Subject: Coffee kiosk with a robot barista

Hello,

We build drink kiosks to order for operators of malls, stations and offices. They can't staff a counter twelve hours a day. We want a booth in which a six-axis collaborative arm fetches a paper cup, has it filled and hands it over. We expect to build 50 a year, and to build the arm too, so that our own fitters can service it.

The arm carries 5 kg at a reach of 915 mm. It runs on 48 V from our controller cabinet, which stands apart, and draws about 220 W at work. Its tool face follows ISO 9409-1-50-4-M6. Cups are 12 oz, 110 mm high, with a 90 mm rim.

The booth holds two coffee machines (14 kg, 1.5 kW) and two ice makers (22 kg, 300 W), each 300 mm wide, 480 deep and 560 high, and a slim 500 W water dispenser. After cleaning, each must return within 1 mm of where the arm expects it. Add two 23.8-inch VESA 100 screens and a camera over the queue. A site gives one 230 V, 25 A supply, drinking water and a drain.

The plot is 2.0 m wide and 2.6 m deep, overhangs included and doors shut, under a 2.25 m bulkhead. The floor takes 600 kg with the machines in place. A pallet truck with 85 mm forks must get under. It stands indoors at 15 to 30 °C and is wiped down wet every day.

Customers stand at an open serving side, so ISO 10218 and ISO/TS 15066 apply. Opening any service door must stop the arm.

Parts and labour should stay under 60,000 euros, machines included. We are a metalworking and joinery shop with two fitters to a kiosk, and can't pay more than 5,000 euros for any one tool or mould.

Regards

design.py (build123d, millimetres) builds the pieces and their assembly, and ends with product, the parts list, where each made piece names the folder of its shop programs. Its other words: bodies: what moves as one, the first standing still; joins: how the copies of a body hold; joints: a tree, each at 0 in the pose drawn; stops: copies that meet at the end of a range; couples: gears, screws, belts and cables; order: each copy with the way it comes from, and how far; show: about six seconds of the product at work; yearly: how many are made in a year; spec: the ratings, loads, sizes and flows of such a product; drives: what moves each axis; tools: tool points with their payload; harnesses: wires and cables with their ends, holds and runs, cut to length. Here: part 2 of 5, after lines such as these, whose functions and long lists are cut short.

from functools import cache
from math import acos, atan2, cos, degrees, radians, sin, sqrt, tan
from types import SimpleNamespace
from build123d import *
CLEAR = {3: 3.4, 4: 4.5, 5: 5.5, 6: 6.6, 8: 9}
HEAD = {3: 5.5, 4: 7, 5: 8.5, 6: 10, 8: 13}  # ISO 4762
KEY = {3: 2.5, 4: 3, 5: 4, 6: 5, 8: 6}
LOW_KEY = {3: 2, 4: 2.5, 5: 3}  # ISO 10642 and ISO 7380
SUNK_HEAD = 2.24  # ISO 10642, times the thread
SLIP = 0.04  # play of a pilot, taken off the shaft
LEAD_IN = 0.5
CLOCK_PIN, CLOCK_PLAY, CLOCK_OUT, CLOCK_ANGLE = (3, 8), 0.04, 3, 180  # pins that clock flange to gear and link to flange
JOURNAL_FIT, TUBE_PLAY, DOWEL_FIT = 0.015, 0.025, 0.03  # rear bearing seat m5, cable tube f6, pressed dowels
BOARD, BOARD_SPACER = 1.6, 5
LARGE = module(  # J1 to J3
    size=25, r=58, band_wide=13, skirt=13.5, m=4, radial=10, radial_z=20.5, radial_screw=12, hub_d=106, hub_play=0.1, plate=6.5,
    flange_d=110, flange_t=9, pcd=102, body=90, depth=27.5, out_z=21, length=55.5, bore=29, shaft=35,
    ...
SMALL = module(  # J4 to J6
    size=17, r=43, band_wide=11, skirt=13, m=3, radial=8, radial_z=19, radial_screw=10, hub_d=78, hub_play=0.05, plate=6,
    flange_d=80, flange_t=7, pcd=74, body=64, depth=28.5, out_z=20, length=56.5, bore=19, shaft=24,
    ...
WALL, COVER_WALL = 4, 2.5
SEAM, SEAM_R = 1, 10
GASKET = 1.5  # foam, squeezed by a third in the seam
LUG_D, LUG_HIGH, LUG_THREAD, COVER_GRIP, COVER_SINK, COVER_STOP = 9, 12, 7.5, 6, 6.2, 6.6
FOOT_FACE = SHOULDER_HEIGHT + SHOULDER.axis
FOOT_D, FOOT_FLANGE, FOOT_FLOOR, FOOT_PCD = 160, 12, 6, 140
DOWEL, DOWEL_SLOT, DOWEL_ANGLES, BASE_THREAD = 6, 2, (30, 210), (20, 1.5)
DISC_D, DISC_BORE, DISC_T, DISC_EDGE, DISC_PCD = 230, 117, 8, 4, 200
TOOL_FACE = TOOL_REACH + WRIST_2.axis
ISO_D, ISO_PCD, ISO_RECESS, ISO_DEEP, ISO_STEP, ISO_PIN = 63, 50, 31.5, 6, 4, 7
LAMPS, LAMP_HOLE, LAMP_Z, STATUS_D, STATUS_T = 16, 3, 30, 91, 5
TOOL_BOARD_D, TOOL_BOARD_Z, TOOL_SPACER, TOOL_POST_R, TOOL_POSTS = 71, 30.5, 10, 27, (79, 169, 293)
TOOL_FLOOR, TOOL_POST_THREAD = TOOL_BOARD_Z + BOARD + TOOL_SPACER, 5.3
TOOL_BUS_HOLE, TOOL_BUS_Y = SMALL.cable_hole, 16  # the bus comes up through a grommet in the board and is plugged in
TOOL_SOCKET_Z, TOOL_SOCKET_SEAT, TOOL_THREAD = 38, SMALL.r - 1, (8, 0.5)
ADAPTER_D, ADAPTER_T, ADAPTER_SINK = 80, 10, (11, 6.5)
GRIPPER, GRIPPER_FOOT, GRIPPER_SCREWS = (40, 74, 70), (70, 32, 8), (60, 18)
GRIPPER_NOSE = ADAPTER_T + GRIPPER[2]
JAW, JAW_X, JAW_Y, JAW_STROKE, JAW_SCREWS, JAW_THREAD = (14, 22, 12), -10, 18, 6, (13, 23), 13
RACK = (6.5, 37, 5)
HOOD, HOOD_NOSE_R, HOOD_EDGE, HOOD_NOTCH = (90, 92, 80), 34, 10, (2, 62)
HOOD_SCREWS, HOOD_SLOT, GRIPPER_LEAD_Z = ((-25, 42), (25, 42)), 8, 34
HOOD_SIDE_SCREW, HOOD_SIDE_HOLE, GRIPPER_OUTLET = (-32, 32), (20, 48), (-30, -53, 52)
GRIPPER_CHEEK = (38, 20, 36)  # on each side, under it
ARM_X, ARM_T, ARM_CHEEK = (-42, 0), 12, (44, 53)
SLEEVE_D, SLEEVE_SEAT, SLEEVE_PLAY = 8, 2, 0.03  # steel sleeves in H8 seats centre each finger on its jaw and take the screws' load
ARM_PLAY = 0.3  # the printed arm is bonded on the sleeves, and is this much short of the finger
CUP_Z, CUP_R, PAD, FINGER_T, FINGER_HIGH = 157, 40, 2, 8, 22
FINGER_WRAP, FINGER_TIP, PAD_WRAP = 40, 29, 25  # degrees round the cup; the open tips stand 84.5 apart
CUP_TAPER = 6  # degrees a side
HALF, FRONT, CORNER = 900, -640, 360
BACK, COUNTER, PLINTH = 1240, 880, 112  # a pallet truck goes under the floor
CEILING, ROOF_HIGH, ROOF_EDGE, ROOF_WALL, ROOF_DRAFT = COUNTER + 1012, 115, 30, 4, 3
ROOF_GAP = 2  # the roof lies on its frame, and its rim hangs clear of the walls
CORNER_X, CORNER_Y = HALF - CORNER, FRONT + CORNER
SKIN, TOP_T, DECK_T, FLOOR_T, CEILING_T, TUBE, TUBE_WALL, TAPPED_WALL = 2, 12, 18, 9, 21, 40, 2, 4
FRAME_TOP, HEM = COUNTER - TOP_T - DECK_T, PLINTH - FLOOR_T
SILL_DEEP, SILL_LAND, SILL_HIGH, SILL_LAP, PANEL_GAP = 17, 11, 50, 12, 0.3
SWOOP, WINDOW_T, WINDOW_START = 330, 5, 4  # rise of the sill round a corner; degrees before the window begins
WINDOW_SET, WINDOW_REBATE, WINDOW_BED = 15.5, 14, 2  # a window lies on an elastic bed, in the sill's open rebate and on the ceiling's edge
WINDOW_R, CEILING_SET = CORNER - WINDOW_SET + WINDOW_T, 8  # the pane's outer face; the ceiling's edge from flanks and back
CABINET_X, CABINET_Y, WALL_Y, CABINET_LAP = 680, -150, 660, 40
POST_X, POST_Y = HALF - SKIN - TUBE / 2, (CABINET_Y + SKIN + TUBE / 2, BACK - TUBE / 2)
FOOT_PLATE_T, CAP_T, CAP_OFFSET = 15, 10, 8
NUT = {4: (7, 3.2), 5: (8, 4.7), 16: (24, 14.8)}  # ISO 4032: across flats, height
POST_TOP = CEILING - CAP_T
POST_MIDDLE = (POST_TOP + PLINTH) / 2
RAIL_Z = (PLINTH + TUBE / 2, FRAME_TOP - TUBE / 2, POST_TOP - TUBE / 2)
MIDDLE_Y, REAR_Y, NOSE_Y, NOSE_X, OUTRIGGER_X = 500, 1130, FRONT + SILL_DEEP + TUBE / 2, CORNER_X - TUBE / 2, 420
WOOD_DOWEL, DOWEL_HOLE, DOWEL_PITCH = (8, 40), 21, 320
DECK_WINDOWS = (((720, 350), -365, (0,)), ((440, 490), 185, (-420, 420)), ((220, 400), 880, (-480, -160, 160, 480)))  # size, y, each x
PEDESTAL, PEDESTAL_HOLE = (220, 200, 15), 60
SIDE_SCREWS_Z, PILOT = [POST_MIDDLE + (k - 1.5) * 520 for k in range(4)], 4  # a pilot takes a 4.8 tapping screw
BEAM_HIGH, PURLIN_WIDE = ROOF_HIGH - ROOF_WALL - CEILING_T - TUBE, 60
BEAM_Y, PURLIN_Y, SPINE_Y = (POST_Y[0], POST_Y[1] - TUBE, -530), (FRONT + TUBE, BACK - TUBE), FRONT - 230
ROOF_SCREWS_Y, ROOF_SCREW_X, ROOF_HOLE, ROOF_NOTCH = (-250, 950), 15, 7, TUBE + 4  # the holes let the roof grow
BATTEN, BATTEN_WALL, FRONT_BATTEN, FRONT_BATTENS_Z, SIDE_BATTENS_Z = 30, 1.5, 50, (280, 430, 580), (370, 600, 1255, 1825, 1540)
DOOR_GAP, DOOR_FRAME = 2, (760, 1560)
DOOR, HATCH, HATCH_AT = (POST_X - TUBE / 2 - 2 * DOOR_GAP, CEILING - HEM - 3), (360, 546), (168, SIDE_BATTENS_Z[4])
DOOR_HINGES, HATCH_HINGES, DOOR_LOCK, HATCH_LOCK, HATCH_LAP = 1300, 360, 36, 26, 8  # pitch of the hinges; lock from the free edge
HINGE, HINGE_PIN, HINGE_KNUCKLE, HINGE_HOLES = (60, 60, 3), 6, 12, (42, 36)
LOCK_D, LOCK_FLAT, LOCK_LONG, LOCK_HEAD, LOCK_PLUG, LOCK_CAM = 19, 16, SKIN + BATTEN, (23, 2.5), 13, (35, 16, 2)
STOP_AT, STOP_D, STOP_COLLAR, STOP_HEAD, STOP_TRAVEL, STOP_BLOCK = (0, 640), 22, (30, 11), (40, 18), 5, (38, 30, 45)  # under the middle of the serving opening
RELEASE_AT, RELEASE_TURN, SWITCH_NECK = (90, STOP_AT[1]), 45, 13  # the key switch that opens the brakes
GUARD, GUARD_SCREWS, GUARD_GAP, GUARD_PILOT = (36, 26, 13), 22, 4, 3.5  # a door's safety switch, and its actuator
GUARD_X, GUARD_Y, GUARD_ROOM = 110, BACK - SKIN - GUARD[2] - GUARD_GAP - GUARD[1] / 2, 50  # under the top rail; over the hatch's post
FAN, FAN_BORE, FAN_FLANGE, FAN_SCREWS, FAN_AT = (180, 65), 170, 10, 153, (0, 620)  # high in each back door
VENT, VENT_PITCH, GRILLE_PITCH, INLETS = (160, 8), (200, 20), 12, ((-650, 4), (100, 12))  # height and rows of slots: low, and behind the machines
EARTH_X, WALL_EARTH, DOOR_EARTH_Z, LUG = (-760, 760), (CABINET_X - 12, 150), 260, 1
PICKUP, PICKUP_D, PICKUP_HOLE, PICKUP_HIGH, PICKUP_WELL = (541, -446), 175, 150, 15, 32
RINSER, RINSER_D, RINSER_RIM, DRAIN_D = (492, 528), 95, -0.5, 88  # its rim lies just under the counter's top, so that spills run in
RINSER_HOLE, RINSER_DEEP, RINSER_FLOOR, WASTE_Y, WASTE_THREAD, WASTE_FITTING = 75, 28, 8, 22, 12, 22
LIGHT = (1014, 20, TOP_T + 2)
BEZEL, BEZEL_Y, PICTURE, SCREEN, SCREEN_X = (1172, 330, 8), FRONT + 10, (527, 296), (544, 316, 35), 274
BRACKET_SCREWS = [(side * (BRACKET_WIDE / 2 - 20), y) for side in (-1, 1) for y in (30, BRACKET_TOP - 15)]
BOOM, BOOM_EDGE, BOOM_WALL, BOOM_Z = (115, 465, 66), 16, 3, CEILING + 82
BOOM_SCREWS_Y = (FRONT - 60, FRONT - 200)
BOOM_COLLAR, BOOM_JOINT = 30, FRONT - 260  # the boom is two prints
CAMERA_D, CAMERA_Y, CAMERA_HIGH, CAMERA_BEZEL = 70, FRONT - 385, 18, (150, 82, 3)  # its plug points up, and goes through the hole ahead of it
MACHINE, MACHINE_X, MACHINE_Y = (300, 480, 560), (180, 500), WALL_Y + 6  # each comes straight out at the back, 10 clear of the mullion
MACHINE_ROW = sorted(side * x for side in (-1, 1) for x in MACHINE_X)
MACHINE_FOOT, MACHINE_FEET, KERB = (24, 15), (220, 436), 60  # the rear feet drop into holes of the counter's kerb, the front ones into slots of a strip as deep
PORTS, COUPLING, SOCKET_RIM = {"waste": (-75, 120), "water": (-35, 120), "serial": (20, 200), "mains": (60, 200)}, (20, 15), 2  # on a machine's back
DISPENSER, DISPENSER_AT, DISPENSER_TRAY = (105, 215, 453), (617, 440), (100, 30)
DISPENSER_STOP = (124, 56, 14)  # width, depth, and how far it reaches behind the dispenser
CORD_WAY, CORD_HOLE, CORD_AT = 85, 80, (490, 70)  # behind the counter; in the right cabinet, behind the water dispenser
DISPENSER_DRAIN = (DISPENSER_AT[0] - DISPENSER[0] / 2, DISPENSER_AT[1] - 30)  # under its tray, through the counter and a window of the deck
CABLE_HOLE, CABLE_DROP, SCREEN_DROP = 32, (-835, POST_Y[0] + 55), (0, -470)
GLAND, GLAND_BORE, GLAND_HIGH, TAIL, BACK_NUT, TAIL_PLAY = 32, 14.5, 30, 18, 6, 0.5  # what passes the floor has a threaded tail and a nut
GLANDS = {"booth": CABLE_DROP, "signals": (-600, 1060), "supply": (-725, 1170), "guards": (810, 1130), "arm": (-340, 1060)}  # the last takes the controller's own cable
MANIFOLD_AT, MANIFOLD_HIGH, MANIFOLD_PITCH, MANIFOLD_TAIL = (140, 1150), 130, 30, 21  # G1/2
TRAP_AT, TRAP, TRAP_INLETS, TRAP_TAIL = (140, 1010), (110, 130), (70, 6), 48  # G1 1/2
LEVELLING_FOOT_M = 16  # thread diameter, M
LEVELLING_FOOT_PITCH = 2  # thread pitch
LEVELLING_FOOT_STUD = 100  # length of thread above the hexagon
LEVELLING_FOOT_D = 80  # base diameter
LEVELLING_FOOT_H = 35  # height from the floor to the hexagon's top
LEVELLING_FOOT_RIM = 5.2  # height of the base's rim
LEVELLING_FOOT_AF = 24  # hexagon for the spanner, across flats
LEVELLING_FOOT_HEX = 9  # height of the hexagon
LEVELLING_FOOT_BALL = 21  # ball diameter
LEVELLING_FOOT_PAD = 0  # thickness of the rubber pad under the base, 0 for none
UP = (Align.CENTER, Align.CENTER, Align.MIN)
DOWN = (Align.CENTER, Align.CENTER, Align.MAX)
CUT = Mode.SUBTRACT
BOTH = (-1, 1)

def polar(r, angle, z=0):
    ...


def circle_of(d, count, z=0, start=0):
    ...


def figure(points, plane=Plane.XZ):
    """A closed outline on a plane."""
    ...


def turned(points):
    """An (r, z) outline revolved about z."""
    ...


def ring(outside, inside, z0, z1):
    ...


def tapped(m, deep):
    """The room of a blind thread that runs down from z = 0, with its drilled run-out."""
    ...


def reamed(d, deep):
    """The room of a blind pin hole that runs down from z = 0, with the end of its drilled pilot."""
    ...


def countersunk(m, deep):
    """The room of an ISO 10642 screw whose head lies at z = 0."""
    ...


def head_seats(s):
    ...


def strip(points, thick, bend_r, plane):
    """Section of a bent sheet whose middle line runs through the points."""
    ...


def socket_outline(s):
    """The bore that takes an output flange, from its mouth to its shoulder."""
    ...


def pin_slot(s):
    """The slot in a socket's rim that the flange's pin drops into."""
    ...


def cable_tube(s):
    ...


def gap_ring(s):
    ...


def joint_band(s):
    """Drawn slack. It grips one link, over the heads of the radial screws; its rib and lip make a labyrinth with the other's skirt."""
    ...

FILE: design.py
def make_cable_tube_17():
    return cable_tube(SMALL)


def make_gap_ring_25():
    return gap_ring(LARGE)


def make_gap_ring_17():
    return gap_ring(SMALL)


def make_joint_band_25():
    return joint_band(LARGE)


def make_joint_band_17():
    return joint_band(SMALL)


@cache
def screw(standard, m, length):
    """A socket screw to its standard; the head bears on z = 0 (countersunk: its top lies there)."""
    r = m / 2
    head, key = {
        "ISO4762": lambda: ([(r, 0), (HEAD[m] / 2, 0), (HEAD[m] / 2, m), (0, m)], KEY[m]),
        "ISO10642": lambda: ([(r, r - SUNK_HEAD * r), (SUNK_HEAD * r, 0), (0, 0)], LOW_KEY[m]),
        "ISO7380": lambda: ([(r, 0), (1.9 * r, 0), (1.75 * r, 0.45 * r), (r, 1.1 * r), (0, 1.1 * r)], LOW_KEY[m]),
        "TAPPING": lambda: ([(r, 0), (1.9 * r, 0), (1.9 * r, r), (1.25 * r, 1.65 * r), (0, 1.65 * r)], r),
    }[standard]()
    with BuildPart() as part:
        revolve(figure([(0, -length), (0.8 * r, -length), (r, 0.2 * r - length), *head]), Axis.Z)
        with BuildSketch(Plane.XY.offset(head[-1][1])):
            RegularPolygon(key / 2, 6, major_radius=False)
        extrude(amount=-0.9 * r, mode=CUT)
    return part.part


# ================================================================ foot and disc
def base_foot_outline():
    s, flange, floor, hole = LARGE, FOOT_FACE - FOOT_FLANGE, FOOT_FACE - FOOT_FLOOR, BASE_THREAD[0] / 2
    return [(hole, FOOT_FACE), (FOOT_D / 2 - 1, FOOT_FACE), (FOOT_D / 2, FOOT_FACE - 1), (FOOT_D / 2, flange + 1), (FOOT_D / 2 - 1, flange),
            (s.r, flange), (s.r, s.mouth), *socket_outline(s), (socket_outline(s)[-1][0], floor), (hole, floor)]


def make_base_foot():
    """Sunk below the counter and screwed from beneath, so that the arm goes in and out whole."""
    hole, slot = (Rot(0, 0, -a) * Pos(FOOT_PCD / 2, 0, FOOT_FACE) for a in DOWEL_ANGLES)
    with BuildPart() as part:
        revolve(figure(base_foot_outline()), Axis.Z)
        with Locations(*circle_of(FOOT_PCD, 4, FOOT_FACE)):
            Hole(8 / 2, FOOT_FLANGE)
        with Locations(hole):
            Hole(DOWEL / 2 + 0.01, FOOT_FLANGE)
        with BuildSketch(slot):
            SlotCenterToCenter(DOWEL_SLOT, DOWEL + CLOCK_PLAY)
        extrude(amount=-FOOT_FLANGE, mode=CUT)
        add(pin_slot(LARGE), mode=CUT)
        with Locations(*head_seats(LARGE)):
            add(countersunk(LARGE.m, 2 * LARGE.m), mode=CUT)
    return part.part


def make_disc_gasket():
    """Seals the disc to the counter and hugs the foot; drawn at its free thickness."""
    with BuildPart() as part:
        add(ring(DISC_D - 2, 2 * LARGE.r - 0.6, 0, GASKET))
        with PolarLocations(DISC_PCD / 2, 4, 45):
            Hole(CLEAR[5] / 2)
    return part.part


def make_mounting_disc():
    with BuildPart() as part:
        Cylinder(DISC_D / 2, DISC_T, align=UP)
        fillet(part.edges().sort_by(Axis.Z)[-1], DISC_EDGE)
        Hole(DISC_BORE / 2)
        with Locations(*circle_of(DISC_PCD, 4, DISC_T, 45)):
            add(countersunk(5, DISC_T), mode=CUT)
    return part.part


def dowel(d, length):
    with BuildPart() as part:
        Cylinder(d / 2, length, align=UP)
        chamfer(part.edges().filter_by(GeomType.CIRCLE), LEAD_IN)
    return part.part


def make_foot_dowel():
    return dowel(DOWEL, 20)


def make_clocking_pin():
    return dowel(*CLOCK_PIN)


def make_tool_dowel():
    return dowel(DOWEL, 12)


def panel_socket(thread, deep, flats, collar, nose, high):
    """A screwed-in round socket; its hexagon bears on z = 0."""
    with BuildPart() as part:
        Cylinder(thread / 2, deep, align=DOWN)
        with BuildSketch():
            RegularPolygon(flats / 2, 6, major_radius=False, rotation=30)
        extrude(amount=collar)
        add(ring(nose, nose - 2, collar, high))
    return part.part


def make_base_socket():
    return panel_socket(BASE_THREAD[0], FOOT_FLOOR, 27, 5, 23, 26)


# ================================================================ tool end
def tool_flange_outline():
    s, shoulder, recess = SMALL, TOOL_FACE - ISO_STEP, ISO_RECESS / 2
    return [(0, TOOL_FACE - ISO_DEEP), (recess, TOOL_FACE - ISO_DEEP), (recess, TOOL_FACE - LEAD_IN), (recess + LEAD_IN, TOOL_FACE),
            (ISO_D / 2 - LEAD_IN, TOOL_FACE), (ISO_D / 2, TOOL_FACE - LEAD_IN), (ISO_D / 2, shoulder), (s.r - 1.5, shoulder), (s.r, shoulder - 1.5),
            (s.r, s.mouth), *socket_outline(s), (socket_outline(s)[-1][0], TOOL_FLOOR), (0, TOOL_FLOOR)]


def lamp_angles():
    return [(k + 0.5) * 360 / LAMPS for k in range(LAMPS)]


def lamp_seats():
    return [Rot(0, 0, a) * Pos(SMALL.r, 0, LAMP_Z) * Rot(0, 90, 0) for a in lamp_angles()]


TOOL_SOCKET = Pos(TOOL_SOCKET_SEAT, 0, TOOL_SOCKET_Z) * Rot(0, 90, 0)


def make_tool_flange():
    with BuildPart() as part:
        revolve(figure(tool_flange_outline()), Axis.Z)
        with Locations(*circle_of(ISO_PCD, 4, TOOL_FACE, 45)):  # four M6
            Hole(6 / 2, TOOL_FACE - TOOL_FLOOR)
        with Locations((ISO_PCD / 2, 0, TOOL_FACE)):  # the 6 H7 pin hole is blind
            add(reamed(DOWEL, ISO_PIN), mode=CUT)
        add(pin_slot(SMALL), mode=CUT)
        with Locations(*head_seats(SMALL)):
            add(countersunk(SMALL.m, 2 * SMALL.m), mode=CUT)
        with Locations(*lamp_seats()):
            Hole(LAMP_HOLE / 2, 10)
        with Locations(TOOL_SOCKET):
            Hole(TOOL_THREAD[0] / 2, 10)
            Cylinder(11 / 2, 2, align=UP, mode=CUT)
        with Locations(*[polar(TOOL_POST_R, a, TOOL_FLOOR) for a in TOOL_POSTS]):
            add(tapped(3, TOOL_POST_THREAD), rotation=(180, 0, 0), mode=CUT)
    return part.part


def make_status_ring():
    return ring(STATUS_D, 2 * SMALL.r + 0.3, 0, STATUS_T)


def make_tool_board():
    with BuildPart() as part:
        Cylinder(TOOL_BOARD_D / 2, BOARD, align=UP)
        with Locations(*[polar(TOOL_POST_R, a) for a in TOOL_POSTS]):
            Hole(3.2 / 2)
        Hole(TOOL_BUS_HOLE / 2)
    return part.part


def make_tool_socket():
    return panel_socket(TOOL_THREAD[0], 6, 9, 3, 7, 9)


def make_tool_plug():
    """The angled M8 plug of the gripper's lead, in the socket's frame."""
    with BuildPart() as part:
        add(ring(10, 0, 3, 25))
        with Locations((6, 0, 22)):
            Cylinder(4.6, 30, align=DOWN, rotation=(0, 90, 0))
        add(ring(6.85, 0, 3, 9), mode=CUT)
    return part.part


def gripper_adapter_outline():
    r, spigot = ADAPTER_D / 2, (ISO_RECESS - SLIP) / 2
    return [(10, ADAPTER_T), (r - 1, ADAPTER_T), (r, ADAPTER_T - 1), (r, 1), (r - 1, 0), (spigot, 0), (spigot, LEAD_IN - 4), (spigot - LEAD_IN, -4), (10, -4)]


def gripper_screws(z):
    return [(a * GRIPPER_SCREWS[0] / 2, b * GRIPPER_SCREWS[1] / 2, z) for a in BOTH for b in BOTH]


def make_gripper_adapter():
    with BuildPart() as part:
        revolve(figure(gripper_adapter_outline()), Axis.Z)
        with Locations(*circle_of(ISO_PCD, 4, ADAPTER_T, 45)):
            CounterBoreHole(CLEAR[6] / 2, ADAPTER_SINK[0] / 2, ADAPTER_SINK[1])
        with Locations((ISO_PCD / 2, 0)):
            Hole((DOWEL - DOWEL_FIT) / 2)
        with Locations(*gripper_screws(0)):
            Hole(4 / 2)
    return part.part


def hood_seats():
    """Where the cover's bosses stand on the gripper: two on top, then one on each side."""
    x, z = HOOD_SIDE_SCREW
    return [*[Pos(GRIPPER[0] / 2, *at) * Rot(0, 90, 0) for at in HOOD_SCREWS], *[Pos(x, side * GRIPPER[1] / 2, z) * Rot(-90 * side, 0, 0) for side in BOTH]]


def make_gripper_body():
    thick, wide, long = GRIPPER
    with BuildPart() as part:
        with BuildSketch(Plane.XY.offset(ADAPTER_T)):
            RectangleRounded(thick, wide, 4)
        extrude(amount=long)
        with BuildSketch(Plane.XY.offset(ADAPTER_T)):
            RectangleRounded(*GRIPPER_FOOT[:2], 6)
            with Locations(*gripper_screws(0)):
                Circle(CLEAR[4] / 2, mode=CUT)
        extrude(amount=GRIPPER_FOOT[2])
        for side in BOTH:  # T-slots of the jaws
            with Locations((JAW_X, side * JAW_Y, GRIPPER_NOSE)):
                Box(8.1, JAW[1] + 2 * JAW_STROKE, 4, align=DOWN, mode=CUT)
            with Locations((JAW_X, side * JAW_Y, GRIPPER_NOSE - 3.95)):
                Box(JAW[0] + 0.1, JAW[1] + 2 * JAW_STROKE, 5.1, align=DOWN, mode=CUT)
        with Locations((JAW_X, 0, GRIPPER_NOSE - 8.95)):  # room of the racks
            Box(JAW[0] + 0.1, 2 * (JAW_Y + JAW_STROKE) + JAW[1], RACK[2] + 0.2, align=DOWN, mode=CUT)
        with Locations((8, 0, GRIPPER_NOSE)):  # cup sensor
            Box(8, 16, 7, align=UP)
        with Locations(*[(0, side * (wide - GRIPPER_CHEEK[1]) / 2, HOOD_NOTCH[1] - 2) for side in BOTH]):
            Box(*GRIPPER_CHEEK, align=(Align.MAX, Align.CENTER, Align.MAX))
        with Locations(GRIPPER_OUTLET):  # angled outlet of its lead
            Cone(4.5, 3, 16, align=UP, rotation=(0, 90, 0))
            with Locations((0, -5, 0)):
                Cylinder(5, wide / 3, align=UP, rotation=(-90, 0, 0))
        with Locations(*hood_seats()):
            Hole(3 / 2, 8)
    return part.part


def make_gripper_jaw():
    with BuildPart() as part:
        with BuildSketch(Plane.XZ):
            for wide, z0, z1 in ((JAW[0], -9, -4), (8, -4, 0.3), (JAW[0], 0.3, JAW[2])):
                with Locations((0, z0)):
                    Rectangle(wide, z1 - z0, align=(Align.CENTER, Align.MIN))
        extrude(amount=JAW[1] / 2, both=True)
        with Locations((JAW[0] / 2, JAW[1] / 2, -9)):  # its rack runs past the other jaw's
            Box(*RACK, align=Align.MAX)
        with Locations((-JAW[0] / 2, 0, -9)):
            Box(JAW[0], JAW[1], 2, mode=CUT)
        with Locations(*[(0, y - JAW_Y, JAW[2]) for y in JAW_SCREWS]):
            CounterBoreHole(4 / 2, SLEEVE_D / 2, SLEEVE_SEAT, JAW_THREAD)
    return part.part


def hood_skin(wall):
    high, wide, long = HOOD
    with BuildPart() as part:
        with BuildSketch(Plane.XZ) as side:
            with Locations((high / 2 - wall, ADAPTER_T + long - wall)):
                Rectangle(high, long - 0.5, align=Align.MAX)
            fillet(side.vertices().group_by(Axis.X)[-1].sort_by(Axis.Y)[-1], HOOD_NOSE_R - wall)
        extrude(amount=wide / 2 - wall, both=True)
        rims = [e for e in part.edges() if abs(e.center().Y) > 1 and e.center().X > 1 - high / 2 and e.center().Z > ADAPTER_T + 1]
        fillet(rims, HOOD_EDGE - wall)
    return part.part


def make_gripper_cover():
    with BuildPart() as part:
        add(hood_skin(0))
        add(hood_skin(COVER_WALL), mode=CUT)
        with Locations((HOOD_NOTCH[0], 0, HOOD_NOTCH[1])):  # the finger arms move here
            Box(HOOD[0], 2 * HOOD[1], HOOD[2], align=(Align.MAX, Align.CENTER, Align.MIN), mode=CUT)
        with Locations((6, 0, GRIPPER_NOSE)):  # window of the cup sensor
            Box(14, 18, 20, align=UP, mode=CUT)
        for n, seat in enumerate(hood_seats()):
            rise = (HOOD[n // 2] - GRIPPER[n // 2]) / 2
            with Locations(seat):
                Cylinder(LUG_D / 2 + 1, rise - 1, align=UP)
                add(ring(COVER_SINK, 0, COVER_GRIP, rise + 1), mode=CUT)
                Cylinder(CLEAR[3] / 2, rise, align=UP, mode=CUT)
        with BuildSketch(Plane.XZ.offset(HOOD[1] / 2)):  # the lead comes out of the side and runs down to the outlet
            x, _, z = GRIPPER_OUTLET
            SlotCenterPoint((-HOOD[0] / 2, z), (x, z), 12)
            with Locations(HOOD_SIDE_HOLE):
                SlotOverall(HOOD_SLOT + 4, HOOD_SLOT)
        extrude(amount=-COVER_WALL, mode=CUT)
        with BuildSketch(Plane.YZ.offset(HOOD[0] / 2)):  # slot for the lead
            SlotCenterPoint((0, 0), (0, GRIPPER_LEAD_Z + 1), HOOD_SLOT)
        extrude(amount=-2 * COVER_WALL, mode=CUT)
    return part.part


def finger_arm(side):
    front, (inner, outer) = GRIPPER_NOSE + JAW[2], ARM_CHEEK
    heel, tail, face = JAW_Y - JAW[1] / 2 + 0.5, HOOD_NOTCH[1] + 2, front + ARM_T - ARM_PLAY
    corners = [(heel, front), (inner, front), (inner, tail), (outer, tail), (outer, face), (heel, face)]
    with BuildPart() as part:
        extrude(figure([(side * y, z) for y, z in corners], Plane.YZ.offset(ARM_X[0])), ARM_X[1] - ARM_X[0], dir=(1, 0, 0))
        fillet([e for e in part.edges().filter_by(Axis.X) if abs(e.center().Y) > inner - 1 and e.center().Z > tail + 1], 5)
        with Locations(*[(JAW_X, side * y, front) for y in JAW_SCREWS]):
            Hole((SLEEVE_D + ARM_PLAY) / 2)
    return part.part


def make_left_finger_arm():
    return finger_arm(1)


def make_right_finger_arm():
    return finger_arm(-1)


FINGER_ROOT = GRIPPER_NOSE + JAW[2] + ARM_T - CUP_Z  # a finger's origin is the cup's axis; y runs along the tool


def make_finger():
    middle, heel = CUP_R + PAD + FINGER_T / 2, JAW_Y - JAW[1] / 2 + 0.5
    knee = polar(middle, -FINGER_WRAP)[:2]
    ankle = (knee[0], FINGER_ROOT + FINGER_T / 2)
    with BuildPart() as part:
        with BuildSketch() as plan:
            SlotArc(Edge.make_circle(middle, start_angle=-FINGER_WRAP, end_angle=FINGER_TIP), FINGER_T)
            SlotCenterPoint((knee[0], (knee[1] + ankle[1]) / 2), knee, FINGER_T)
            with Locations((heel, FINGER_ROOT)):
                Rectangle(knee[0] - heel, FINGER_T - 1, align=Align.MIN)
            for inside in ((knee[0] - FINGER_T / 2, FINGER_ROOT + FINGER_T - 1), (knee[0] + FINGER_T / 2, knee[1] - 1.5)):
                fillet(plan.vertices().sort_by_distance(inside)[0], 3.5)
        extrude(amount=FINGER_HIGH / 2, both=True)
        with Locations(*[Pos(x, FINGER_ROOT, 0) * Rot(90, 0, 0) for x in JAW_SCREWS]):
            CounterBoreHole(CLEAR[4] / 2, SLEEVE_D / 2, SLEEVE_SEAT, FINGER_T)
    return part.part


def finger_sleeve_outline(stock=0):
    r, bore, end, edge = (SLEEVE_D - SLEEVE_PLAY) / 2 + stock, CLEAR[4] / 2, ARM_T + 2 * SLEEVE_SEAT, 0.3 + stock
    return [(bore, 0), (r - edge, 0), (r, edge), (r, end - edge), (r - edge, end), (bore, end)]


def make_finger_sleeve():
    return turned(finger_sleeve_outline())


def make_finger_pad():
    """Coned like the cup, which wedges in the pair by its own weight."""
    half = FINGER_HIGH / 2 - 1
    flare = half * tan(radians(CUP_TAPER))
    with BuildPart() as part:
        section = figure([(CUP_R - flare, -half), (CUP_R + PAD, -half), (CUP_R + PAD, half), (CUP_R + flare, half)], Plane.XZ.rotated((0, 0, -PAD_WRAP)))
        revolve(section, Axis.Z, 2 * PAD_WRAP)
    return part.part


# ================================================================ frame
def tube(length, holes=(TUBE,), section=(TUBE, TUBE), thread=0, rows=(0,), pilot=PILOT):
    """Holes lie along its +x wall: threads, pilots, or one vent for welding."""
    return SimpleNamespace(length=length, holes=holes, section=section, thread=thread, rows=rows, pilot=pilot, wall=TAPPED_WALL if thread else TUBE_WALL)


POST = tube(POST_TOP - PLINTH, [z - POST_MIDDLE for z in SIDE_SCREWS_Z], thread=4)
HANGERS = (-480, -90, 90, 480)
TUBES = {
    "Post": POST, "Rear post": POST, "Cross rail": tube(2 * POST_X - TUBE), "Back rail": tube(2 * POST_X - TUBE, EARTH_X, thread=5),
    "Service rail": tube(2 * POST_X - TUBE, [x - TUBE for x in MACHINE_ROW]),
    "Top rail": tube(2 * POST_X - TUBE, [a * GUARD_X + b * GUARD_SCREWS / 2 for a in BOTH for b in BOTH], rows=(GUARD_Y - POST_Y[1] + SKIN,), pilot=GUARD_PILOT),
    "Side rail": tube(POST_Y[1] - POST_Y[0] - TUBE, (-550, -110, 110, 550)), "Pedestal rail": tube(MIDDLE_Y - POST_Y[0] - TUBE, (-250, 250)),
    "Leg": tube(RAIL_Z[1] - RAIL_Z[0] - TUBE), "Outrigger": tube(POST_Y[0] - NOSE_Y - TUBE, (-170, 170)), "Front rail": tube(2 * NOSE_X + TUBE),
    "Mullion": tube(RAIL_Z[2] - RAIL_Z[0] - TUBE, section=(TUBE, BATTEN)),
    "Roof beam": tube(2 * (POST_X + CAP_OFFSET), HANGERS, (BEAM_HIGH, TUBE)), "Screen beam": tube(2 * CORNER_X + PURLIN_WIDE, HANGERS, (BEAM_HIGH, TUBE)),
    "Purlin": tube(PURLIN_Y[1] - PURLIN_Y[0], [y - sum(PURLIN_Y) / 2 for y in ROOF_SCREWS_Y], (TUBE, PURLIN_WIDE), rows=(-ROOF_SCREW_X, ROOF_SCREW_X)),
    "Spine": tube(PURLIN_Y[1] - SPINE_Y, [y - (PURLIN_Y[1] + SPINE_Y) / 2 for y in BOOM_SCREWS_Y])}
BATTENS = {  # aluminium tube, bonded behind the panels: width, depth, length
    "Front batten": (FRONT_BATTEN, SILL_DEEP - SKIN, 2 * CORNER_X + 10), "Side batten": (BATTEN, BATTEN, TUBES["Side rail"].length - 8),
    "Hatch post": (BATTEN, BATTEN, SIDE_BATTENS_Z[3] - SIDE_BATTENS_Z[2] - BATTEN - 2 * GUARD_ROOM),
    "Door stile": (BATTEN, BATTEN, DOOR_FRAME[1]), "Door rail": (BATTEN, BATTEN, DOOR_FRAME[0] - 2 * BATTEN)}


def tube_holes(name):
    """Each hole of a tube: a frame on its mouth, its diameter, and whether it is tapped."""
    t = TUBES[name]
    mouth = lambda z, y=0, angle=0: Rot(0, 0, angle) * Pos(t.section[0] / 2, y, z) * Rot(0, 90, 0)
    holes = [(mouth(z, y), t.thread or t.pilot, bool(t.thread)) for z in t.holes for y in t.rows]
    if name == "Rear post":
        holes += [(mouth((a * DOOR_HINGES + b * HINGE_HOLES[1]) / 2, angle=90), 5, True) for a in BOTH for b in BOTH]
    if name == "Roof beam":  # the ceiling screws go in through the upper wall and bear on the lower
        holes += [(mouth(side * (POST_X - CAP_OFFSET), angle=angle), d, False) for side in BOTH for angle, d in ((0, CLEAR[8]), (180, HEAD[8] + 3))]
    return holes


def frame_tube(name):
    t = TUBES[name]
    with BuildPart() as part:
        with BuildSketch():
            RectangleRounded(*t.section, t.wall + TUBE_WALL)
            RectangleRounded(*[size - 2 * t.wall for size in t.section], TUBE_WALL, mode=CUT)
        extrude(amount=t.length / 2, both=True)
        for mouth, d, _ in tube_holes(name):
            with Locations(mouth):
                Hole(d / 2, 2 * t.wall)
    return part.part


def batten(name):
    wide, deep, length = BATTENS[name]
    with BuildPart() as part:
        Box(wide, deep, length)
        Box(wide - 2 * BATTEN_WALL, deep - 2 * BATTEN_WALL, length, mode=CUT)
    return part.part


def make_front_batten():
    return batten("Front batten")


def make_side_batten():
    return batten("Side batten")


def make_hatch_post():
    return batten("Hatch post")


def make_door_stile():
    return batten("Door stile")


def make_door_rail():
    return batten("Door rail")


def make_post():
    return frame_tube("Post")


def make_rear_post():
    return frame_tube("Rear post")


def make_mullion():
    return frame_tube("Mullion")


def make_roof_beam():
    return frame_tube("Roof beam")


def make_screen_beam():
    return frame_tube("Screen beam")


def make_purlin():
    return frame_tube("Purlin")


def make_spine():
    return frame_tube("Spine")


def make_cross_rail():
    return frame_tube("Cross rail")


def make_back_rail():
    return frame_tube("Back rail")


def make_service_rail():
    return frame_tube("Service rail")


def make_top_rail():
    return frame_tube("Top rail")


def make_side_rail():
    return frame_tube("Side rail")


def make_pedestal_rail():
    return frame_tube("Pedestal rail")


def make_leg():
    return frame_tube("Leg")


def make_outrigger():
    return frame_tube("Outrigger")


def make_front_rail():
    return frame_tube("Front rail")


def end_plate(thick, thread, off_centre=0, longer=0):
    with BuildPart() as part:
        with BuildSketch():
            with Locations((0, longer / 2)):
                RectangleRounded(TUBE, TUBE + longer, TAPPED_WALL + TUBE_WALL)
            with Locations((off_centre, longer)):
                Circle(thread / 2, mode=CUT)
        extrude(amount=thick)
    return part.part


def make_foot_plate():
    return end_plate(FOOT_PLATE_T, LEVELLING_FOOT_M)


def make_post_cap():
    return end_plate(CAP_T, 8, CAP_OFFSET)


def make_rear_cap():
    return end_plate(CAP_T, 8, CAP_OFFSET, TUBE)


def make_levelling_foot_stud():
    ball = LEVELLING_FOOT_PAD + 3 + LEVELLING_FOOT_BALL / 2 - LEVELLING_FOOT_H
    with BuildPart() as stud:
        Cylinder(LEVELLING_FOOT_M / 2, LEVELLING_FOOT_STUD, align=(Align.CENTER, Align.CENTER, Align.MIN))
        chamfer(stud.edges().sort_by(Axis.Z)[-1], LEVELLING_FOOT_PITCH * 0.6)
        with BuildSketch():
            RegularPolygon(LEVELLING_FOOT_AF / 2, 6, major_radius=False)
        extrude(amount=-LEVELLING_FOOT_HEX)
        with Locations((0, 0, ball)):
            Sphere(LEVELLING_FOOT_BALL / 2)
            Cylinder(LEVELLING_FOOT_BALL * 0.29, -LEVELLING_FOOT_HEX - ball, align=(Align.CENTER, Align.CENTER, Align.MIN))
    return stud.part

def make_levelling_foot_base():
    floor = -LEVELLING_FOOT_H
    ball = floor + LEVELLING_FOOT_PAD + 3 + LEVELLING_FOOT_BALL / 2
    top = ball + LEVELLING_FOOT_BALL * 0.24  # the socket closes over the ball and holds it
    with BuildPart() as base:
        with BuildSketch(Plane.XZ):
            with BuildLine():
                Polyline((0, floor + LEVELLING_FOOT_PAD), (LEVELLING_FOOT_D / 2, floor + LEVELLING_FOOT_PAD), (LEVELLING_FOOT_D / 2, floor + LEVELLING_FOOT_PAD + LEVELLING_FOOT_RIM), (LEVELLING_FOOT_BALL * 0.85, top - LEVELLING_FOOT_BALL * 0.2), (LEVELLING_FOOT_BALL * 0.72, top), (0, top), close=True)
            make_face()
        revolve(axis=Axis.Z)
        fillet(base.edges().filter_by(GeomType.CIRCLE).group_by(SortBy.RADIUS)[-1].sort_by(Axis.Z)[-1], LEVELLING_FOOT_RIM * 0.4)
        if LEVELLING_FOOT_PAD:  # the rubber pad, set in a little from the rim
            with Locations((0, 0, floor)):
                Cylinder(LEVELLING_FOOT_D / 2 - 1, LEVELLING_FOOT_PAD, align=(Align.CENTER, Align.CENTER, Align.MIN))
        with Locations((0, 0, ball)):
            Sphere(LEVELLING_FOOT_BALL / 2 + 0.1, mode=Mode.SUBTRACT)
    return base.part


def nut(m):
    flats, high = NUT[m]
    with BuildPart() as part:
        with BuildSketch():
            RegularPolygon(flats / 2, 6, major_radius=False)
            Circle(m / 2, mode=CUT)
        extrude(amount=high)
        add(turned([(0, 0), (flats / 2, 0), (flats, high / 2), (flats / 2, high), (0, high)]), mode=Mode.INTERSECT)
    return part.part


def make_foot_lock_nut():
    return nut(LEVELLING_FOOT_M)


def make_hinge_nut():
    return nut(5)


def make_earth_nut():
    return nut(5)


def make_door_nut():
    return nut(4)


def make_pedestal_plate():
    with BuildPart() as part:
        with BuildSketch():
            RectangleRounded(*PEDESTAL[:2], 8)
            Circle(PEDESTAL_HOLE / 2, mode=CUT)
        extrude(amount=PEDESTAL[2])
        for d, places in ((CLEAR[8], circle_of(FOOT_PCD, 4)), (5, circle_of(DISC_PCD, 4, 0, 45)),
                          (DOWEL - DOWEL_FIT, [polar(FOOT_PCD / 2, a) for a in DOWEL_ANGLES])):
            with Locations(*places):
                Hole(d / 2)
    return part.part


# ================================================================ boards of the booth
def booth_plan(nose, side, z=0, back_r=0):
    """The booth seen from above, set in by nose round the front and by side along flanks and back."""
    r, x, back = CORNER - nose, HALF - side, BACK - side
    with BuildSketch(Plane.XY.offset(z)) as plan:
        with Locations((0, CORNER_Y - r)):
            Rectangle(2 * (CORNER_X + r), 2 * r, align=(Align.CENTER, Align.MIN))
        fillet(plan.vertices().group_by(Axis.Y)[0], r)
        with Locations((0, back)):
            Rectangle(2 * x, back - CORNER_Y - 30, align=(Align.CENTER, Align.MAX))
        if nose > side:
            fillet([v for v in plan.vertices() if abs(v.Y - CORNER_Y - 30) < 1 and abs(v.X) < x - 1], 7)
        if back_r:
            fillet(plan.vertices().group_by(Axis.Y)[-1], back_r)
    return plan.sketch


def booth_board(thick, nose, holes=(), channel=False):
    """A board that is notched round the posts; one with holes ends short of the back, where hoses and cords drop."""
    with BuildPart() as part:
        if channel:  # the counter reaches the corner panels from half way round, where the sill has climbed clear of it
            extrude(booth_plan(SKIN + 1, SKIN + 1), thick)
            extrude(figure([(-HALF, FRONT), (HALF, FRONT), (CORNER_X, CORNER_Y), (-CORNER_X, CORNER_Y)], Plane.XY), thick, both=True, mode=CUT)
        extrude(booth_plan(nose, min(nose, SKIN + 1)), thick)
        with BuildSketch():
            with Locations(*[(side * (POST_X + 10), y) for side in BOTH for y in POST_Y]):
                RectangleRounded(TUBE + 26, TUBE + 6, 7)
            for at, d in holes:
                with Locations(at):
                    Circle(d / 2)
            if holes:
                with Locations((0, BACK)):
                    Rectangle(2 * HALF, 2 * CORD_WAY)
            if channel:
                with Locations((0, FRONT + SILL_DEEP)):
                    RectangleRounded(LIGHT[0] + 1, 2 * LIGHT[1] + 1, 7)
        extrude(amount=thick, mode=CUT)
    return part.part


COUNTER_HOLES = [((0, 0), FOOT_D + 6), (PICKUP, PICKUP_HOLE), (CABLE_DROP, CABLE_HOLE), *[(p[:2], 9) for p in circle_of(DISC_PCD, 4, 0, 45)]]
LIGHT_LEAD = (40 - LIGHT[0] / 2, FRONT + SILL_DEEP + LIGHT[1] + 36)


def one_sheet(board, keep):
    """Plywood boards are two sheets: floor and deck meet on the middle rails, the ceiling is dowelled."""
    with BuildPart() as part:
        add(board)
        split(bisect_by=Plane.ZX.offset(MIDDLE_Y), keep=keep)
    return part.part


def screwed(board, name):
    """A board with the holes for one set of 4.8 tapping screws."""
    with BuildPart() as part:
        add(board)
        with Locations(*[tuple(place.position)[:2] for place in SCREWS[name][3]]):
            Hole(CLEAR[5] / 2)
    return part.part


def make_front_floor():
    return one_sheet(screwed(booth_board(FLOOR_T, SKIN, [(CABLE_DROP, GLAND + TAIL_PLAY)]), "Floor screw"), Keep.BOTTOM)


def make_rear_floor():
    with BuildPart() as part:
        add(one_sheet(screwed(booth_board(FLOOR_T, SKIN), "Floor screw"), Keep.TOP))
        for tail, places in ((GLAND, GLANDS.values()), (MANIFOLD_TAIL, [MANIFOLD_AT]), (TRAP_TAIL, [TRAP_AT])):
            with Locations(*places):
                Hole((tail + TAIL_PLAY) / 2)
    return part.part


def deck():
    with BuildPart() as part:
        add(booth_board(DECK_T, SILL_DEEP, [*COUNTER_HOLES, (RINSER, RINSER_HOLE)]))
        with BuildSketch():  # way of the light strip's lead
            SlotCenterPoint((LIGHT_LEAD[0], FRONT), LIGHT_LEAD, CABLE_HOLE)
        with BuildSketch():  # the underlay is an open web between the rails, so that the top sheds its heat
            for size, y, columns in DECK_WINDOWS:
                with Locations(*[(x, y) for x in columns]):
                    RectangleRounded(*size, 30)
        extrude(amount=DECK_T, mode=CUT)
    return part.part


def make_front_deck():
    return one_sheet(deck(), Keep.BOTTOM)


def make_rear_deck():
    return one_sheet(deck(), Keep.TOP)


def make_counter():
    return booth_board(TOP_T, SILL_DEEP, [*COUNTER_HOLES, (RINSER, RINSER_D + SEAM), (DISPENSER_DRAIN, COUPLING[0] + SEAM)], channel=True)


def make_kerb():
    with BuildPart() as part:
        with BuildSketch():
            with Locations((0, BACK - CORD_WAY - MACHINE_Y)):
                Rectangle(2 * (HALF - SKIN - SEAM), KERB, align=(Align.CENTER, Align.MAX))
            with Locations(*[(x, (MACHINE[1] + MACHINE_FEET[1]) / 2) for x in MACHINE_ROW]), GridLocations(MACHINE_FEET[0], 0, 2, 1):
                Circle((MACHINE_FOOT[0] + SEAM) / 2, mode=CUT)
        extrude(amount=TOP_T)
    return part.part


def make_foot_guide():
    """Its slots hold the machines' front feet sideways, and leave them free lengthwise."""
    with BuildPart() as part:
        with BuildSketch():
            Rectangle(2 * (CABINET_X - CABINET_LAP), KERB, align=(Align.CENTER, Align.MIN))
            with Locations(*[(x, (MACHINE[1] - MACHINE_FEET[1]) / 2) for x in MACHINE_ROW]), GridLocations(MACHINE_FEET[0], 0, 2, 1):
                SlotOverall(MACHINE_FOOT[0] + 5 * SEAM, MACHINE_FOOT[0] + SEAM, rotation=90, mode=CUT)
        extrude(amount=TOP_T)
    return part.part


def make_dispenser_stop():
    """A fork round the water dispenser's rear end, which can't turn about its drain; it lifts out."""
    wide, deep, _ = DISPENSER
    across, long, behind = DISPENSER_STOP
    with BuildPart() as part:
        with BuildSketch():
            with Locations((0, deep / 2 + behind)):
                Rectangle(across, long, align=(Align.CENTER, Align.MAX))
            RectangleRounded(wide + SEAM, deep + 4 * SEAM, 12, mode=CUT)
        extrude(amount=TOP_T)
    return part.part


def bracket_screws():
    return [(side * SCREEN_X + x, BEZEL_Y + SCREEN[2] + y) for side in BOTH for x, y in BRACKET_SCREWS]


CEILING_SCREWS = [(side * (POST_X - CAP_OFFSET), y) for side in BOTH for y in BEAM_Y[:2]]
CEILING_DOWELS = [Pos((k - 2.5) * DOWEL_PITCH, MIDDLE_Y, CEILING_T / 2) * Rot(-90, 0, 0) for k in range(6)]


def make_ceiling_dowel():
    return dowel(*WOOD_DOWEL)


def ceiling():
    r = WOOD_DOWEL[0] / 2
    with BuildPart() as part:
        extrude(booth_plan(WINDOW_SET + WINDOW_BED, CEILING_SET, back_r=ROOF_EDGE), CEILING_T)
        with Locations(CABLE_DROP, SCREEN_DROP):
            Hole(CABLE_HOLE / 2)
        with Locations(*CEILING_SCREWS):
            Hole(CLEAR[8] / 2)
        with Locations(*bracket_screws()):
            Hole(3 / 2)
        with Locations(*CEILING_DOWELS):
            for way in (0, 180):
                add(turned([(0, 0), (r, 0), (r, DOWEL_HOLE), (0, DOWEL_HOLE + r / tan(radians(59)))]), rotation=(way, 0, 0), mode=CUT)
    return screwed(part.part, "Hanger screw")


def make_front_ceiling():
    return one_sheet(ceiling(), Keep.BOTTOM)


def make_rear_ceiling():
    return one_sheet(ceiling(), Keep.TOP)


def roof_skin(wall, lower=0):
    lean = tan(radians(ROOF_DRAFT))
    with BuildPart() as part:
        inset = wall - lower * lean
        extrude(booth_plan(inset, inset, -lower, ROOF_EDGE + 10 - inset), ROOF_HIGH - wall + lower)
        draft([f for f in part.faces() if abs(f.normal_at().Z) < 0.1], Plane.XY.offset(-lower), ROOF_DRAFT)
        fillet(part.faces().sort_by(Axis.Z)[-1].edges(), ROOF_EDGE - wall)
    return part.part


def roof_holes(x):
    return [(x, y, ROOF_HIGH) for y in ROOF_SCREWS_Y]


def roof_end(side):
    with BuildPart() as part:
        add(roof_skin(0))
        add(roof_skin(ROOF_WALL, 1), mode=CUT)
        split(bisect_by=Plane.XY.offset(ROOF_GAP))
        split(bisect_by=Plane((side * (CORNER_X + SEAM / 2), 0, 0), z_dir=(side, 0, 0)))
        with Locations(*roof_holes(side * (CORNER_X + ROOF_SCREW_X))):
            Hole(ROOF_HOLE / 2, 2 * ROOF_WALL)
    return part.part


def make_left_roof():
    return roof_end(-1)


def make_right_roof():
    return roof_end(1)


def roof_line():
    front, back, top = FRONT + ROOF_WALL / 2, BACK - ROOF_WALL / 2, ROOF_HIGH - ROOF_WALL / 2
    lean = tan(radians(ROOF_DRAFT))
    return [(front + lean * z, z) for z in (ROOF_GAP, top)] + [(back - lean * z, z) for z in (top, ROOF_GAP)]


def make_middle_roof():
    with BuildPart() as part:
        extrude(strip(roof_line(), ROOF_WALL, ROOF_EDGE - ROOF_WALL, Plane.YZ), CORNER_X - SEAM / 2, both=True)
        with Locations((0, PURLIN_Y[0], 0)):  # the spine passes here, under the boom's collar
            Box(ROOF_NOTCH, 2 * TUBE, 3 * ROOF_HIGH, align=(Align.CENTER, Align.MAX, Align.CENTER), mode=CUT)
        with Locations(*[at for side in BOTH for at in roof_holes(side * (CORNER_X - ROOF_SCREW_X))]):
            Hole(ROOF_HOLE / 2, 2 * ROOF_WALL)
    return part.part


def boom_skin(wall):
    wide, long, high = BOOM
    with BuildPart() as part:
        with BuildSketch(Plane.XZ.offset(-FRONT + (20 if wall else 0))):
            with Locations((0, BOOM_Z - CEILING)):
                RectangleRounded(wide - 2 * wall, high - 2 * wall, BOOM_EDGE - wall)
        extrude(amount=long - wall - (20 if wall else 0))
        fillet(part.faces().sort_by(Axis.Y)[0].edges(), BOOM_EDGE - 4 - wall)
    return part.part


def make_boom():
    """It slides over the spine; its collar runs down the roof's rim in a wedge."""
    wide, _, high = BOOM
    low, under_roof = BOOM_Z - CEILING - high / 2, ROOF_HIGH - ROOF_WALL
    with BuildPart() as part:
        with BuildSketch(Plane.XZ.offset(-PURLIN_Y[0] - 8)) as collar:
            with Locations((0, 2)):
                Rectangle(wide + 12, low + high + 4, align=(Align.CENTER, Align.MIN))
            fillet(collar.vertices().group_by(Axis.Y)[-1], BOOM_EDGE + 2)
        extrude(amount=BOOM_COLLAR + TUBE + 8)
        fillet(part.faces().sort_by(Axis.Y)[0].edges().sort_by(Axis.Z)[1:], 4)
        extrude(figure([(FRONT - 6, 0), (FRONT - BOOM_COLLAR - 1, low), (FRONT - BOOM_COLLAR - 1, 0)], Plane.YZ), wide, both=True, mode=CUT)
        add(boom_skin(0))
        add(boom_skin(BOOM_WALL), mode=CUT)
        add(roof_skin(-0.2), mode=CUT)
        split(bisect_by=Plane.ZX.offset(BOOM_JOINT))
        with Locations((0, FRONT, under_roof)):  # the spine, and the camera's lead under it
            Box(TUBE + 0.6, 2 * TUBE, under_roof - low - BOOM_WALL, align=DOWN, mode=CUT)
        with Locations(*[(0, y, under_roof) for y in BOOM_SCREWS_Y]):
            Cylinder(15, BOOM_WALL, align=UP)
            Cylinder(CLEAR[5] / 2, 3 * BOOM_WALL, mode=CUT)
    return part.part


def make_boom_head():
    wide, long, high = BOOM
    z = BOOM_Z - CEILING
    with BuildPart() as part:
        add(boom_skin(0))
        with BuildSketch(Plane((0, CAMERA_Y + (CAMERA_BEZEL[0] - CAMERA_BEZEL[1]) / 2, z - high / 2))):
            SlotOverall(*CAMERA_BEZEL[:2], rotation=90)
        extrude(amount=-CAMERA_BEZEL[2])
        fillet(part.faces().sort_by(Axis.Z)[0].edges(), CAMERA_BEZEL[2] - 0.5)
        add(boom_skin(BOOM_WALL), mode=CUT)
        split(bisect_by=Plane.XZ.offset(-BOOM_JOINT))
        for inset, length in ((1, 4), (BOOM_WALL + 0.15, -15)):  # spigot
            with BuildSketch(Plane.XZ.offset(-BOOM_JOINT)):
                with Locations((0, z)):
                    RectangleRounded(wide - 2 * inset, high - 2 * inset, BOOM_EDGE - inset)
                    RectangleRounded(wide - 11, high - 11, BOOM_EDGE - 5.5, mode=CUT)
            extrude(amount=length)
        with BuildSketch(Plane.XZ.offset(long - FRONT)):  # vents
            with Locations(*[(0, z + 19 - 8 * k) for k in range(4)]):
                SlotOverall(wide - 22, 3.5)
        extrude(amount=-14, mode=CUT)
        with Locations((0, CAMERA_Y, z - high / 2)):
            Hole(CAMERA_D / 2 - 4.7, 2 * BOOM_WALL)
    return part.part


def make_camera():
    r = CAMERA_D / 2
    return turned([(0, -7), (10, -6.5), (20, -4.5), (24, -3), (r - 1, -3), (r, 0), (r - 5, 0), (r - 5, CAMERA_HIGH), (0, CAMERA_HIGH)])


# ================================================================ shell, sill and windows
def swoop(angle):
    """Rise of the sill this far round a corner: an arc in the unrolled panel."""
    run = radians(90) * CORNER
    r = (run ** 2 + SWOOP ** 2) / (2 * SWOOP)
    return r - sqrt(r * r - (run * angle / 90) ** 2)


def corner_plane(side, angle, z=0):
    """The upright plane this far round a corner from the front; x points outward."""
    out = Vector(side * sin(radians(angle)), -cos(radians(angle)), 0)
    return Plane((0, 0, z), x_dir=out, z_dir=out.cross(Vector(0, 0, 1)))


def sill_section(r=0):
    low = -SILL_HIGH - SILL_LAP
    return [(r - SILL_DEEP, 0), (r - SILL_DEEP + SILL_LAND, 0), (r - 4, -14), (r, 8 - SILL_HIGH), (r, -SILL_HIGH),
            (r - SKIN - 0.1, -SILL_HIGH), (r - SKIN - 0.1, low), (r - SILL_DEEP, low)]


def along_swoop(side, points, start, end):
    """A section carried round a corner at the sill's height."""
    steps = round((end - start) / 5)
    angles = [start + (end - start) * k / steps for k in range(steps + 1)]
    with BuildPart() as part:
        loft([figure(points, corner_plane(side, a, swoop(a))).face() for a in angles])
    return part.part


def corner_sheet(side, outside, thick, z0, z1, start, waste):
    """A rolled sheet round a corner, less the band of heights (from the sill) that is cut away."""
    with BuildPart() as part:
        section = figure([(outside - thick, z0), (outside, z0), (outside, z1), (outside - thick, z1)], corner_plane(side, start))
        revolve(section, Axis((0, 0, 0), (0, 0, side)), 90 - start)
        add(along_swoop(side, [(outside - 20, waste[0]), (outside + 20, waste[0]), (outside + 20, waste[1]), (outside - 20, waste[1])], -1, 91), mode=CUT)
    return part.part


def corner_panel(side):
    return corner_sheet(side, CORNER, SKIN, HEM - COUNTER, SWOOP, 0, (-SILL_HIGH - PANEL_GAP, 2 * SWOOP))


def window(side):
    return corner_sheet(side, WINDOW_R, WINDOW_T, -2 * WINDOW_REBATE, CEILING + CEILING_T - COUNTER, WINDOW_START, (-2 * SWOOP, WINDOW_BED - WINDOW_REBATE))


def sill_bed(side):
    """The adhesive under and outside a pane: it takes up the sheet's thickness, the bend's and the prints' scatter, and the pane's growth."""
    inner, outer, foot = WINDOW_R - WINDOW_T, WINDOW_R + WINDOW_BED, WINDOW_BED - WINDOW_REBATE
    return along_swoop(side, [(inner, foot), (inner, -WINDOW_REBATE), (outer, -WINDOW_REBATE), (outer, 0), (WINDOW_R, 0), (WINDOW_R, foot)], WINDOW_START, 90)


def make_left_sill_bed():
    return sill_bed(-1)


def make_right_sill_bed():
    return sill_bed(1)


def make_head_bed():
    with BuildPart() as part:
        with BuildSketch(corner_plane(1, WINDOW_START)):
            with Locations((WINDOW_R - WINDOW_T, 0)):
                Rectangle(WINDOW_BED, CEILING_T, align=(Align.MAX, Align.CENTER))
        revolve(axis=Axis.Z, revolution_arc=90 - WINDOW_START)
    return part.part


def make_left_corner_panel():
    return corner_panel(-1)


def make_right_corner_panel():
    return corner_panel(1)


def make_left_window():
    return window(-1)


def make_right_window():
    return window(1)


SILL_JOINT = 57  # a corner's sill is two prints


def corner_sill(side, start, end):
    inner, outer = CORNER - 2 * SILL_DEEP, WINDOW_R + WINDOW_BED
    rebate = [(inner, -WINDOW_REBATE), (outer, -WINDOW_REBATE), (outer, 5), (inner, 5)]
    with BuildPart() as part:
        add(along_swoop(side, sill_section(CORNER), start, end))
        add(along_swoop(side, rebate, max(start - 1, WINDOW_START - 0.3), end + 1), mode=CUT)
    return part.part


def make_left_lower_sill():
    return corner_sill(-1, 0, SILL_JOINT)


def make_left_upper_sill():
    return corner_sill(-1, SILL_JOINT, 90)


def make_right_lower_sill():
    return corner_sill(1, 0, SILL_JOINT)


def make_right_upper_sill():
    return corner_sill(1, SILL_JOINT, 90)


def make_front_sill():
    with BuildPart() as part:
        extrude(figure([(-r, z) for r, z in sill_section()], Plane.YZ), CORNER_X, both=True)
    return part.part


def panel(wide, high, thick, holes=()):
    """A flat sheet that stands on its lower edge's middle."""
    with BuildPart() as part:
        with BuildSketch():
            Rectangle(wide, high, align=(Align.CENTER, Align.MIN))
            for at in holes:
                with Locations(at):
                    Circle(CLEAR[5] / 2, mode=CUT)
        extrude(amount=thick)
    return part.part


SIDE_MIDDLE = (CORNER_Y + BACK) / 2


def make_front_panel():
    with BuildPart() as part:
        add(panel(2 * CORNER_X - 2, COUNTER - SILL_HIGH - HEM - PANEL_GAP, SKIN))
        with Locations((0, -HEM)), Locations(STOP_AT, RELEASE_AT):  # stop button and brake release
            Hole(STOP_D / 2 + 0.2)
    return part.part


def make_left_side_panel():
    return panel(BACK - CORNER_Y, CEILING - HEM, SKIN, [(y - SIDE_MIDDLE, z - HEM) for y in POST_Y for z in SIDE_SCREWS_Z])


def make_right_side_panel():
    """With the cup hatch's opening and the holes of its hinges and its switch."""
    with BuildPart() as part:
        add(make_left_side_panel())
        with BuildSketch(Plane((-SIDE_MIDDLE, -HEM))):
            with Locations(HATCH_AT):
                RectangleRounded(*[size + 2 * DOOR_GAP for size in HATCH], 3 + DOOR_GAP)
                with Locations(*[seat for hinge in HATCH_LEAF.hinges for seat in hinge_screws(hinge, 1)]):
                    Circle(CLEAR[5] / 2)
                with Locations(*guard_screws(HATCH_GUARD)):
                    Circle(CLEAR[4] / 2)
        extrude(amount=SKIN, mode=CUT)
    return part.part


# ================================================================ doors
# A door's origin is on its outer face, level with its lock; x points to its hinges and z outward.
def leaf(size, pitch, lock, actuator):
    hinges = [Pos((size[0] + DOOR_GAP) / 2, side * pitch / 2) for side in BOTH]
    return SimpleNamespace(size=size, hinges=hinges, lock=Pos(lock - size[0] / 2, 0), actuator=actuator)


HATCH_GUARD = Pos(-(HATCH[0] + DOOR_GAP + GUARD_GAP + GUARD[1]) / 2, (HATCH[1] - GUARD_ROOM) / 2 - 3) * Rot(0, 0, -90)
HATCH_LEAF = leaf(HATCH, HATCH_HINGES, HATCH_LOCK, Pos(GUARD[1] + GUARD_GAP, 0) * HATCH_GUARD)
DOOR_LEAF = leaf(DOOR, DOOR_HINGES, DOOR_LOCK, Pos(GUARD_X - DOOR_GAP - DOOR[0] / 2, POST_TOP - TUBE - GUARD_GAP - GUARD[1] / 2 - POST_MIDDLE))
DOOR_EARTH = ((DOOR[0] + DOOR_GAP - HINGE_HOLES[0]) / 2, DOOR_EARTH_Z - POST_MIDDLE)


def hinge_screws(hinge, side):
    """On the door's leaf (side -1) or the fixed one."""
    return [hinge * Pos(side * HINGE_HOLES[0] / 2, end * HINGE_HOLES[1] / 2) for end in BOTH]


def guard_screws(place):
    return [place * Pos(side * GUARD_SCREWS / 2, 0) for side in BOTH]


def corners(wide, high, place=Pos()):
    return [place * Pos(a * wide / 2, b * high / 2) for a in BOTH for b in BOTH]


def door_sheet(door, rise=0):
    with BuildPart() as part:
        with BuildSketch():
            with Locations((0, rise)):
                RectangleRounded(*door.size, 3)
            with Locations(*[seat for hinge in door.hinges for seat in hinge_screws(hinge, -1)]):
                Circle(CLEAR[5] / 2, mode=CUT)
            with Locations(*guard_screws(door.actuator)):
                Circle(CLEAR[4] / 2, mode=CUT)
            with BuildSketch(mode=CUT), Locations(door.lock):
                Circle(LOCK_D / 2 + 0.15)
                Rectangle(2 * LOCK_D, LOCK_FLAT + 0.3, mode=Mode.INTERSECT)
        extrude(amount=SKIN)
    return part.part


def make_back_door():
    """The machines are filled, emptied and drawn out here; it has their air inlets and a fan's grille.
    The two fans draw 500 m3 an hour through 0.12 m2 of inlets, so that 1 kW warms the bay by 6 K."""
    with BuildPart() as part:
        add(door_sheet(DOOR_LEAF, HEM + DOOR[1] / 2 - POST_MIDDLE))
        with BuildSketch():
            for y, rows in INLETS:
                with Locations((0, y)), GridLocations(*VENT_PITCH, 3, rows):
                    SlotOverall(*VENT)
            for y in (k * GRILLE_PITCH for k in range(-6, 7)):
                with Locations(Pos(FAN_AT) * Pos(0, y)):
                    SlotOverall(round(sqrt(FAN_BORE ** 2 - 4 * y ** 2)), VENT[1])
            with Locations(*corners(FAN_SCREWS, FAN_SCREWS, Pos(FAN_AT))):
                Circle(CLEAR[4] / 2)
            with Locations(DOOR_EARTH):
                Circle(CLEAR[5] / 2)
        extrude(amount=SKIN, mode=CUT)
    return part.part


def make_cup_hatch():
    return door_sheet(HATCH_LEAF)


def hinge_leaf(side):
    """The fixed leaf (side 1) has the outer knuckles and the pin."""
    wide, long, thick = HINGE
    axis, middle = Pos(0, 0, HINGE_KNUCKLE / 2 + 0.5) * Rot(90, 0, 0), long / 2 + 0.1 * side
    with BuildPart() as part:
        with Locations((side * (wide / 4 + 0.5), 0)):
            Box(wide / 2 - 1, long, thick, align=UP)
        with Locations(axis):
            Cylinder(HINGE_KNUCKLE / 2, long)
            for z0, z1 in ((-middle / 2, middle / 2),) if side > 0 else ((-long, -middle / 2), (middle / 2, long)):
                add(ring(HINGE_KNUCKLE + 0.6, 0, z0, z1), mode=CUT)
            Cylinder(HINGE_PIN / 2 + (0 if side > 0 else 0.05), long, mode=Mode.ADD if side > 0 else CUT)
        with Locations(*hinge_screws(Pos(), side)):
            Hole(CLEAR[5] / 2)
    return part.part


def make_fixed_hinge_leaf():
    return hinge_leaf(1)


def make_door_hinge_leaf():
    return hinge_leaf(-1)


def make_lock_barrel():
    with BuildPart() as part:
        Cylinder(LOCK_D / 2, LOCK_LONG, align=DOWN)
        Box(LOCK_D, LOCK_FLAT, 2 * LOCK_LONG, mode=Mode.INTERSECT)
        Cylinder(LOCK_HEAD[0] / 2, LOCK_HEAD[1], align=UP)
        chamfer(part.edges().group_by(Axis.Z)[-1], 1)
        Hole(LOCK_PLUG / 2 + 0.05)
    return part.part


def make_lock_plug():
    with BuildPart() as part:
        add(ring(LOCK_PLUG, 0, -LOCK_LONG - 0.2, LOCK_HEAD[1]))
        Box(2.3, 7.8, 28, mode=CUT)  # keyway
    return part.part


def make_lock_nut():
    with BuildPart() as part:
        with BuildSketch(Plane.XY.offset(-SKIN)):
            RegularPolygon(22 / 2, 6, major_radius=False)
            Circle(LOCK_D / 2 + 0.05, mode=CUT)
        extrude(amount=-3)
    return part.part


def make_lock_cam():
    long, wide, thick = LOCK_CAM
    with BuildPart() as part:
        with BuildSketch(Plane((wide / 2, 0, -LOCK_LONG - 0.2))):
            RectangleRounded(long + wide / 2, wide, 4, align=(Align.MAX, Align.CENTER))
        extrude(amount=-thick)
        with BuildSketch(Plane.XY.offset(-LOCK_LONG - thick)):  # its screw
            RegularPolygon(8 / 2, 6, major_radius=False)
        extrude(amount=-3.5)
    return part.part


# Mouths of the M8 sockets (IEC 61076-2-104) on a guard switch, a fan and a cup dropper, with z pointing outward.
GUARD_SOCKET = Pos(0, GUARD[1] / 2 + SOCKET_RIM, GUARD[2] / 2) * Rot(-90, 0, 0)
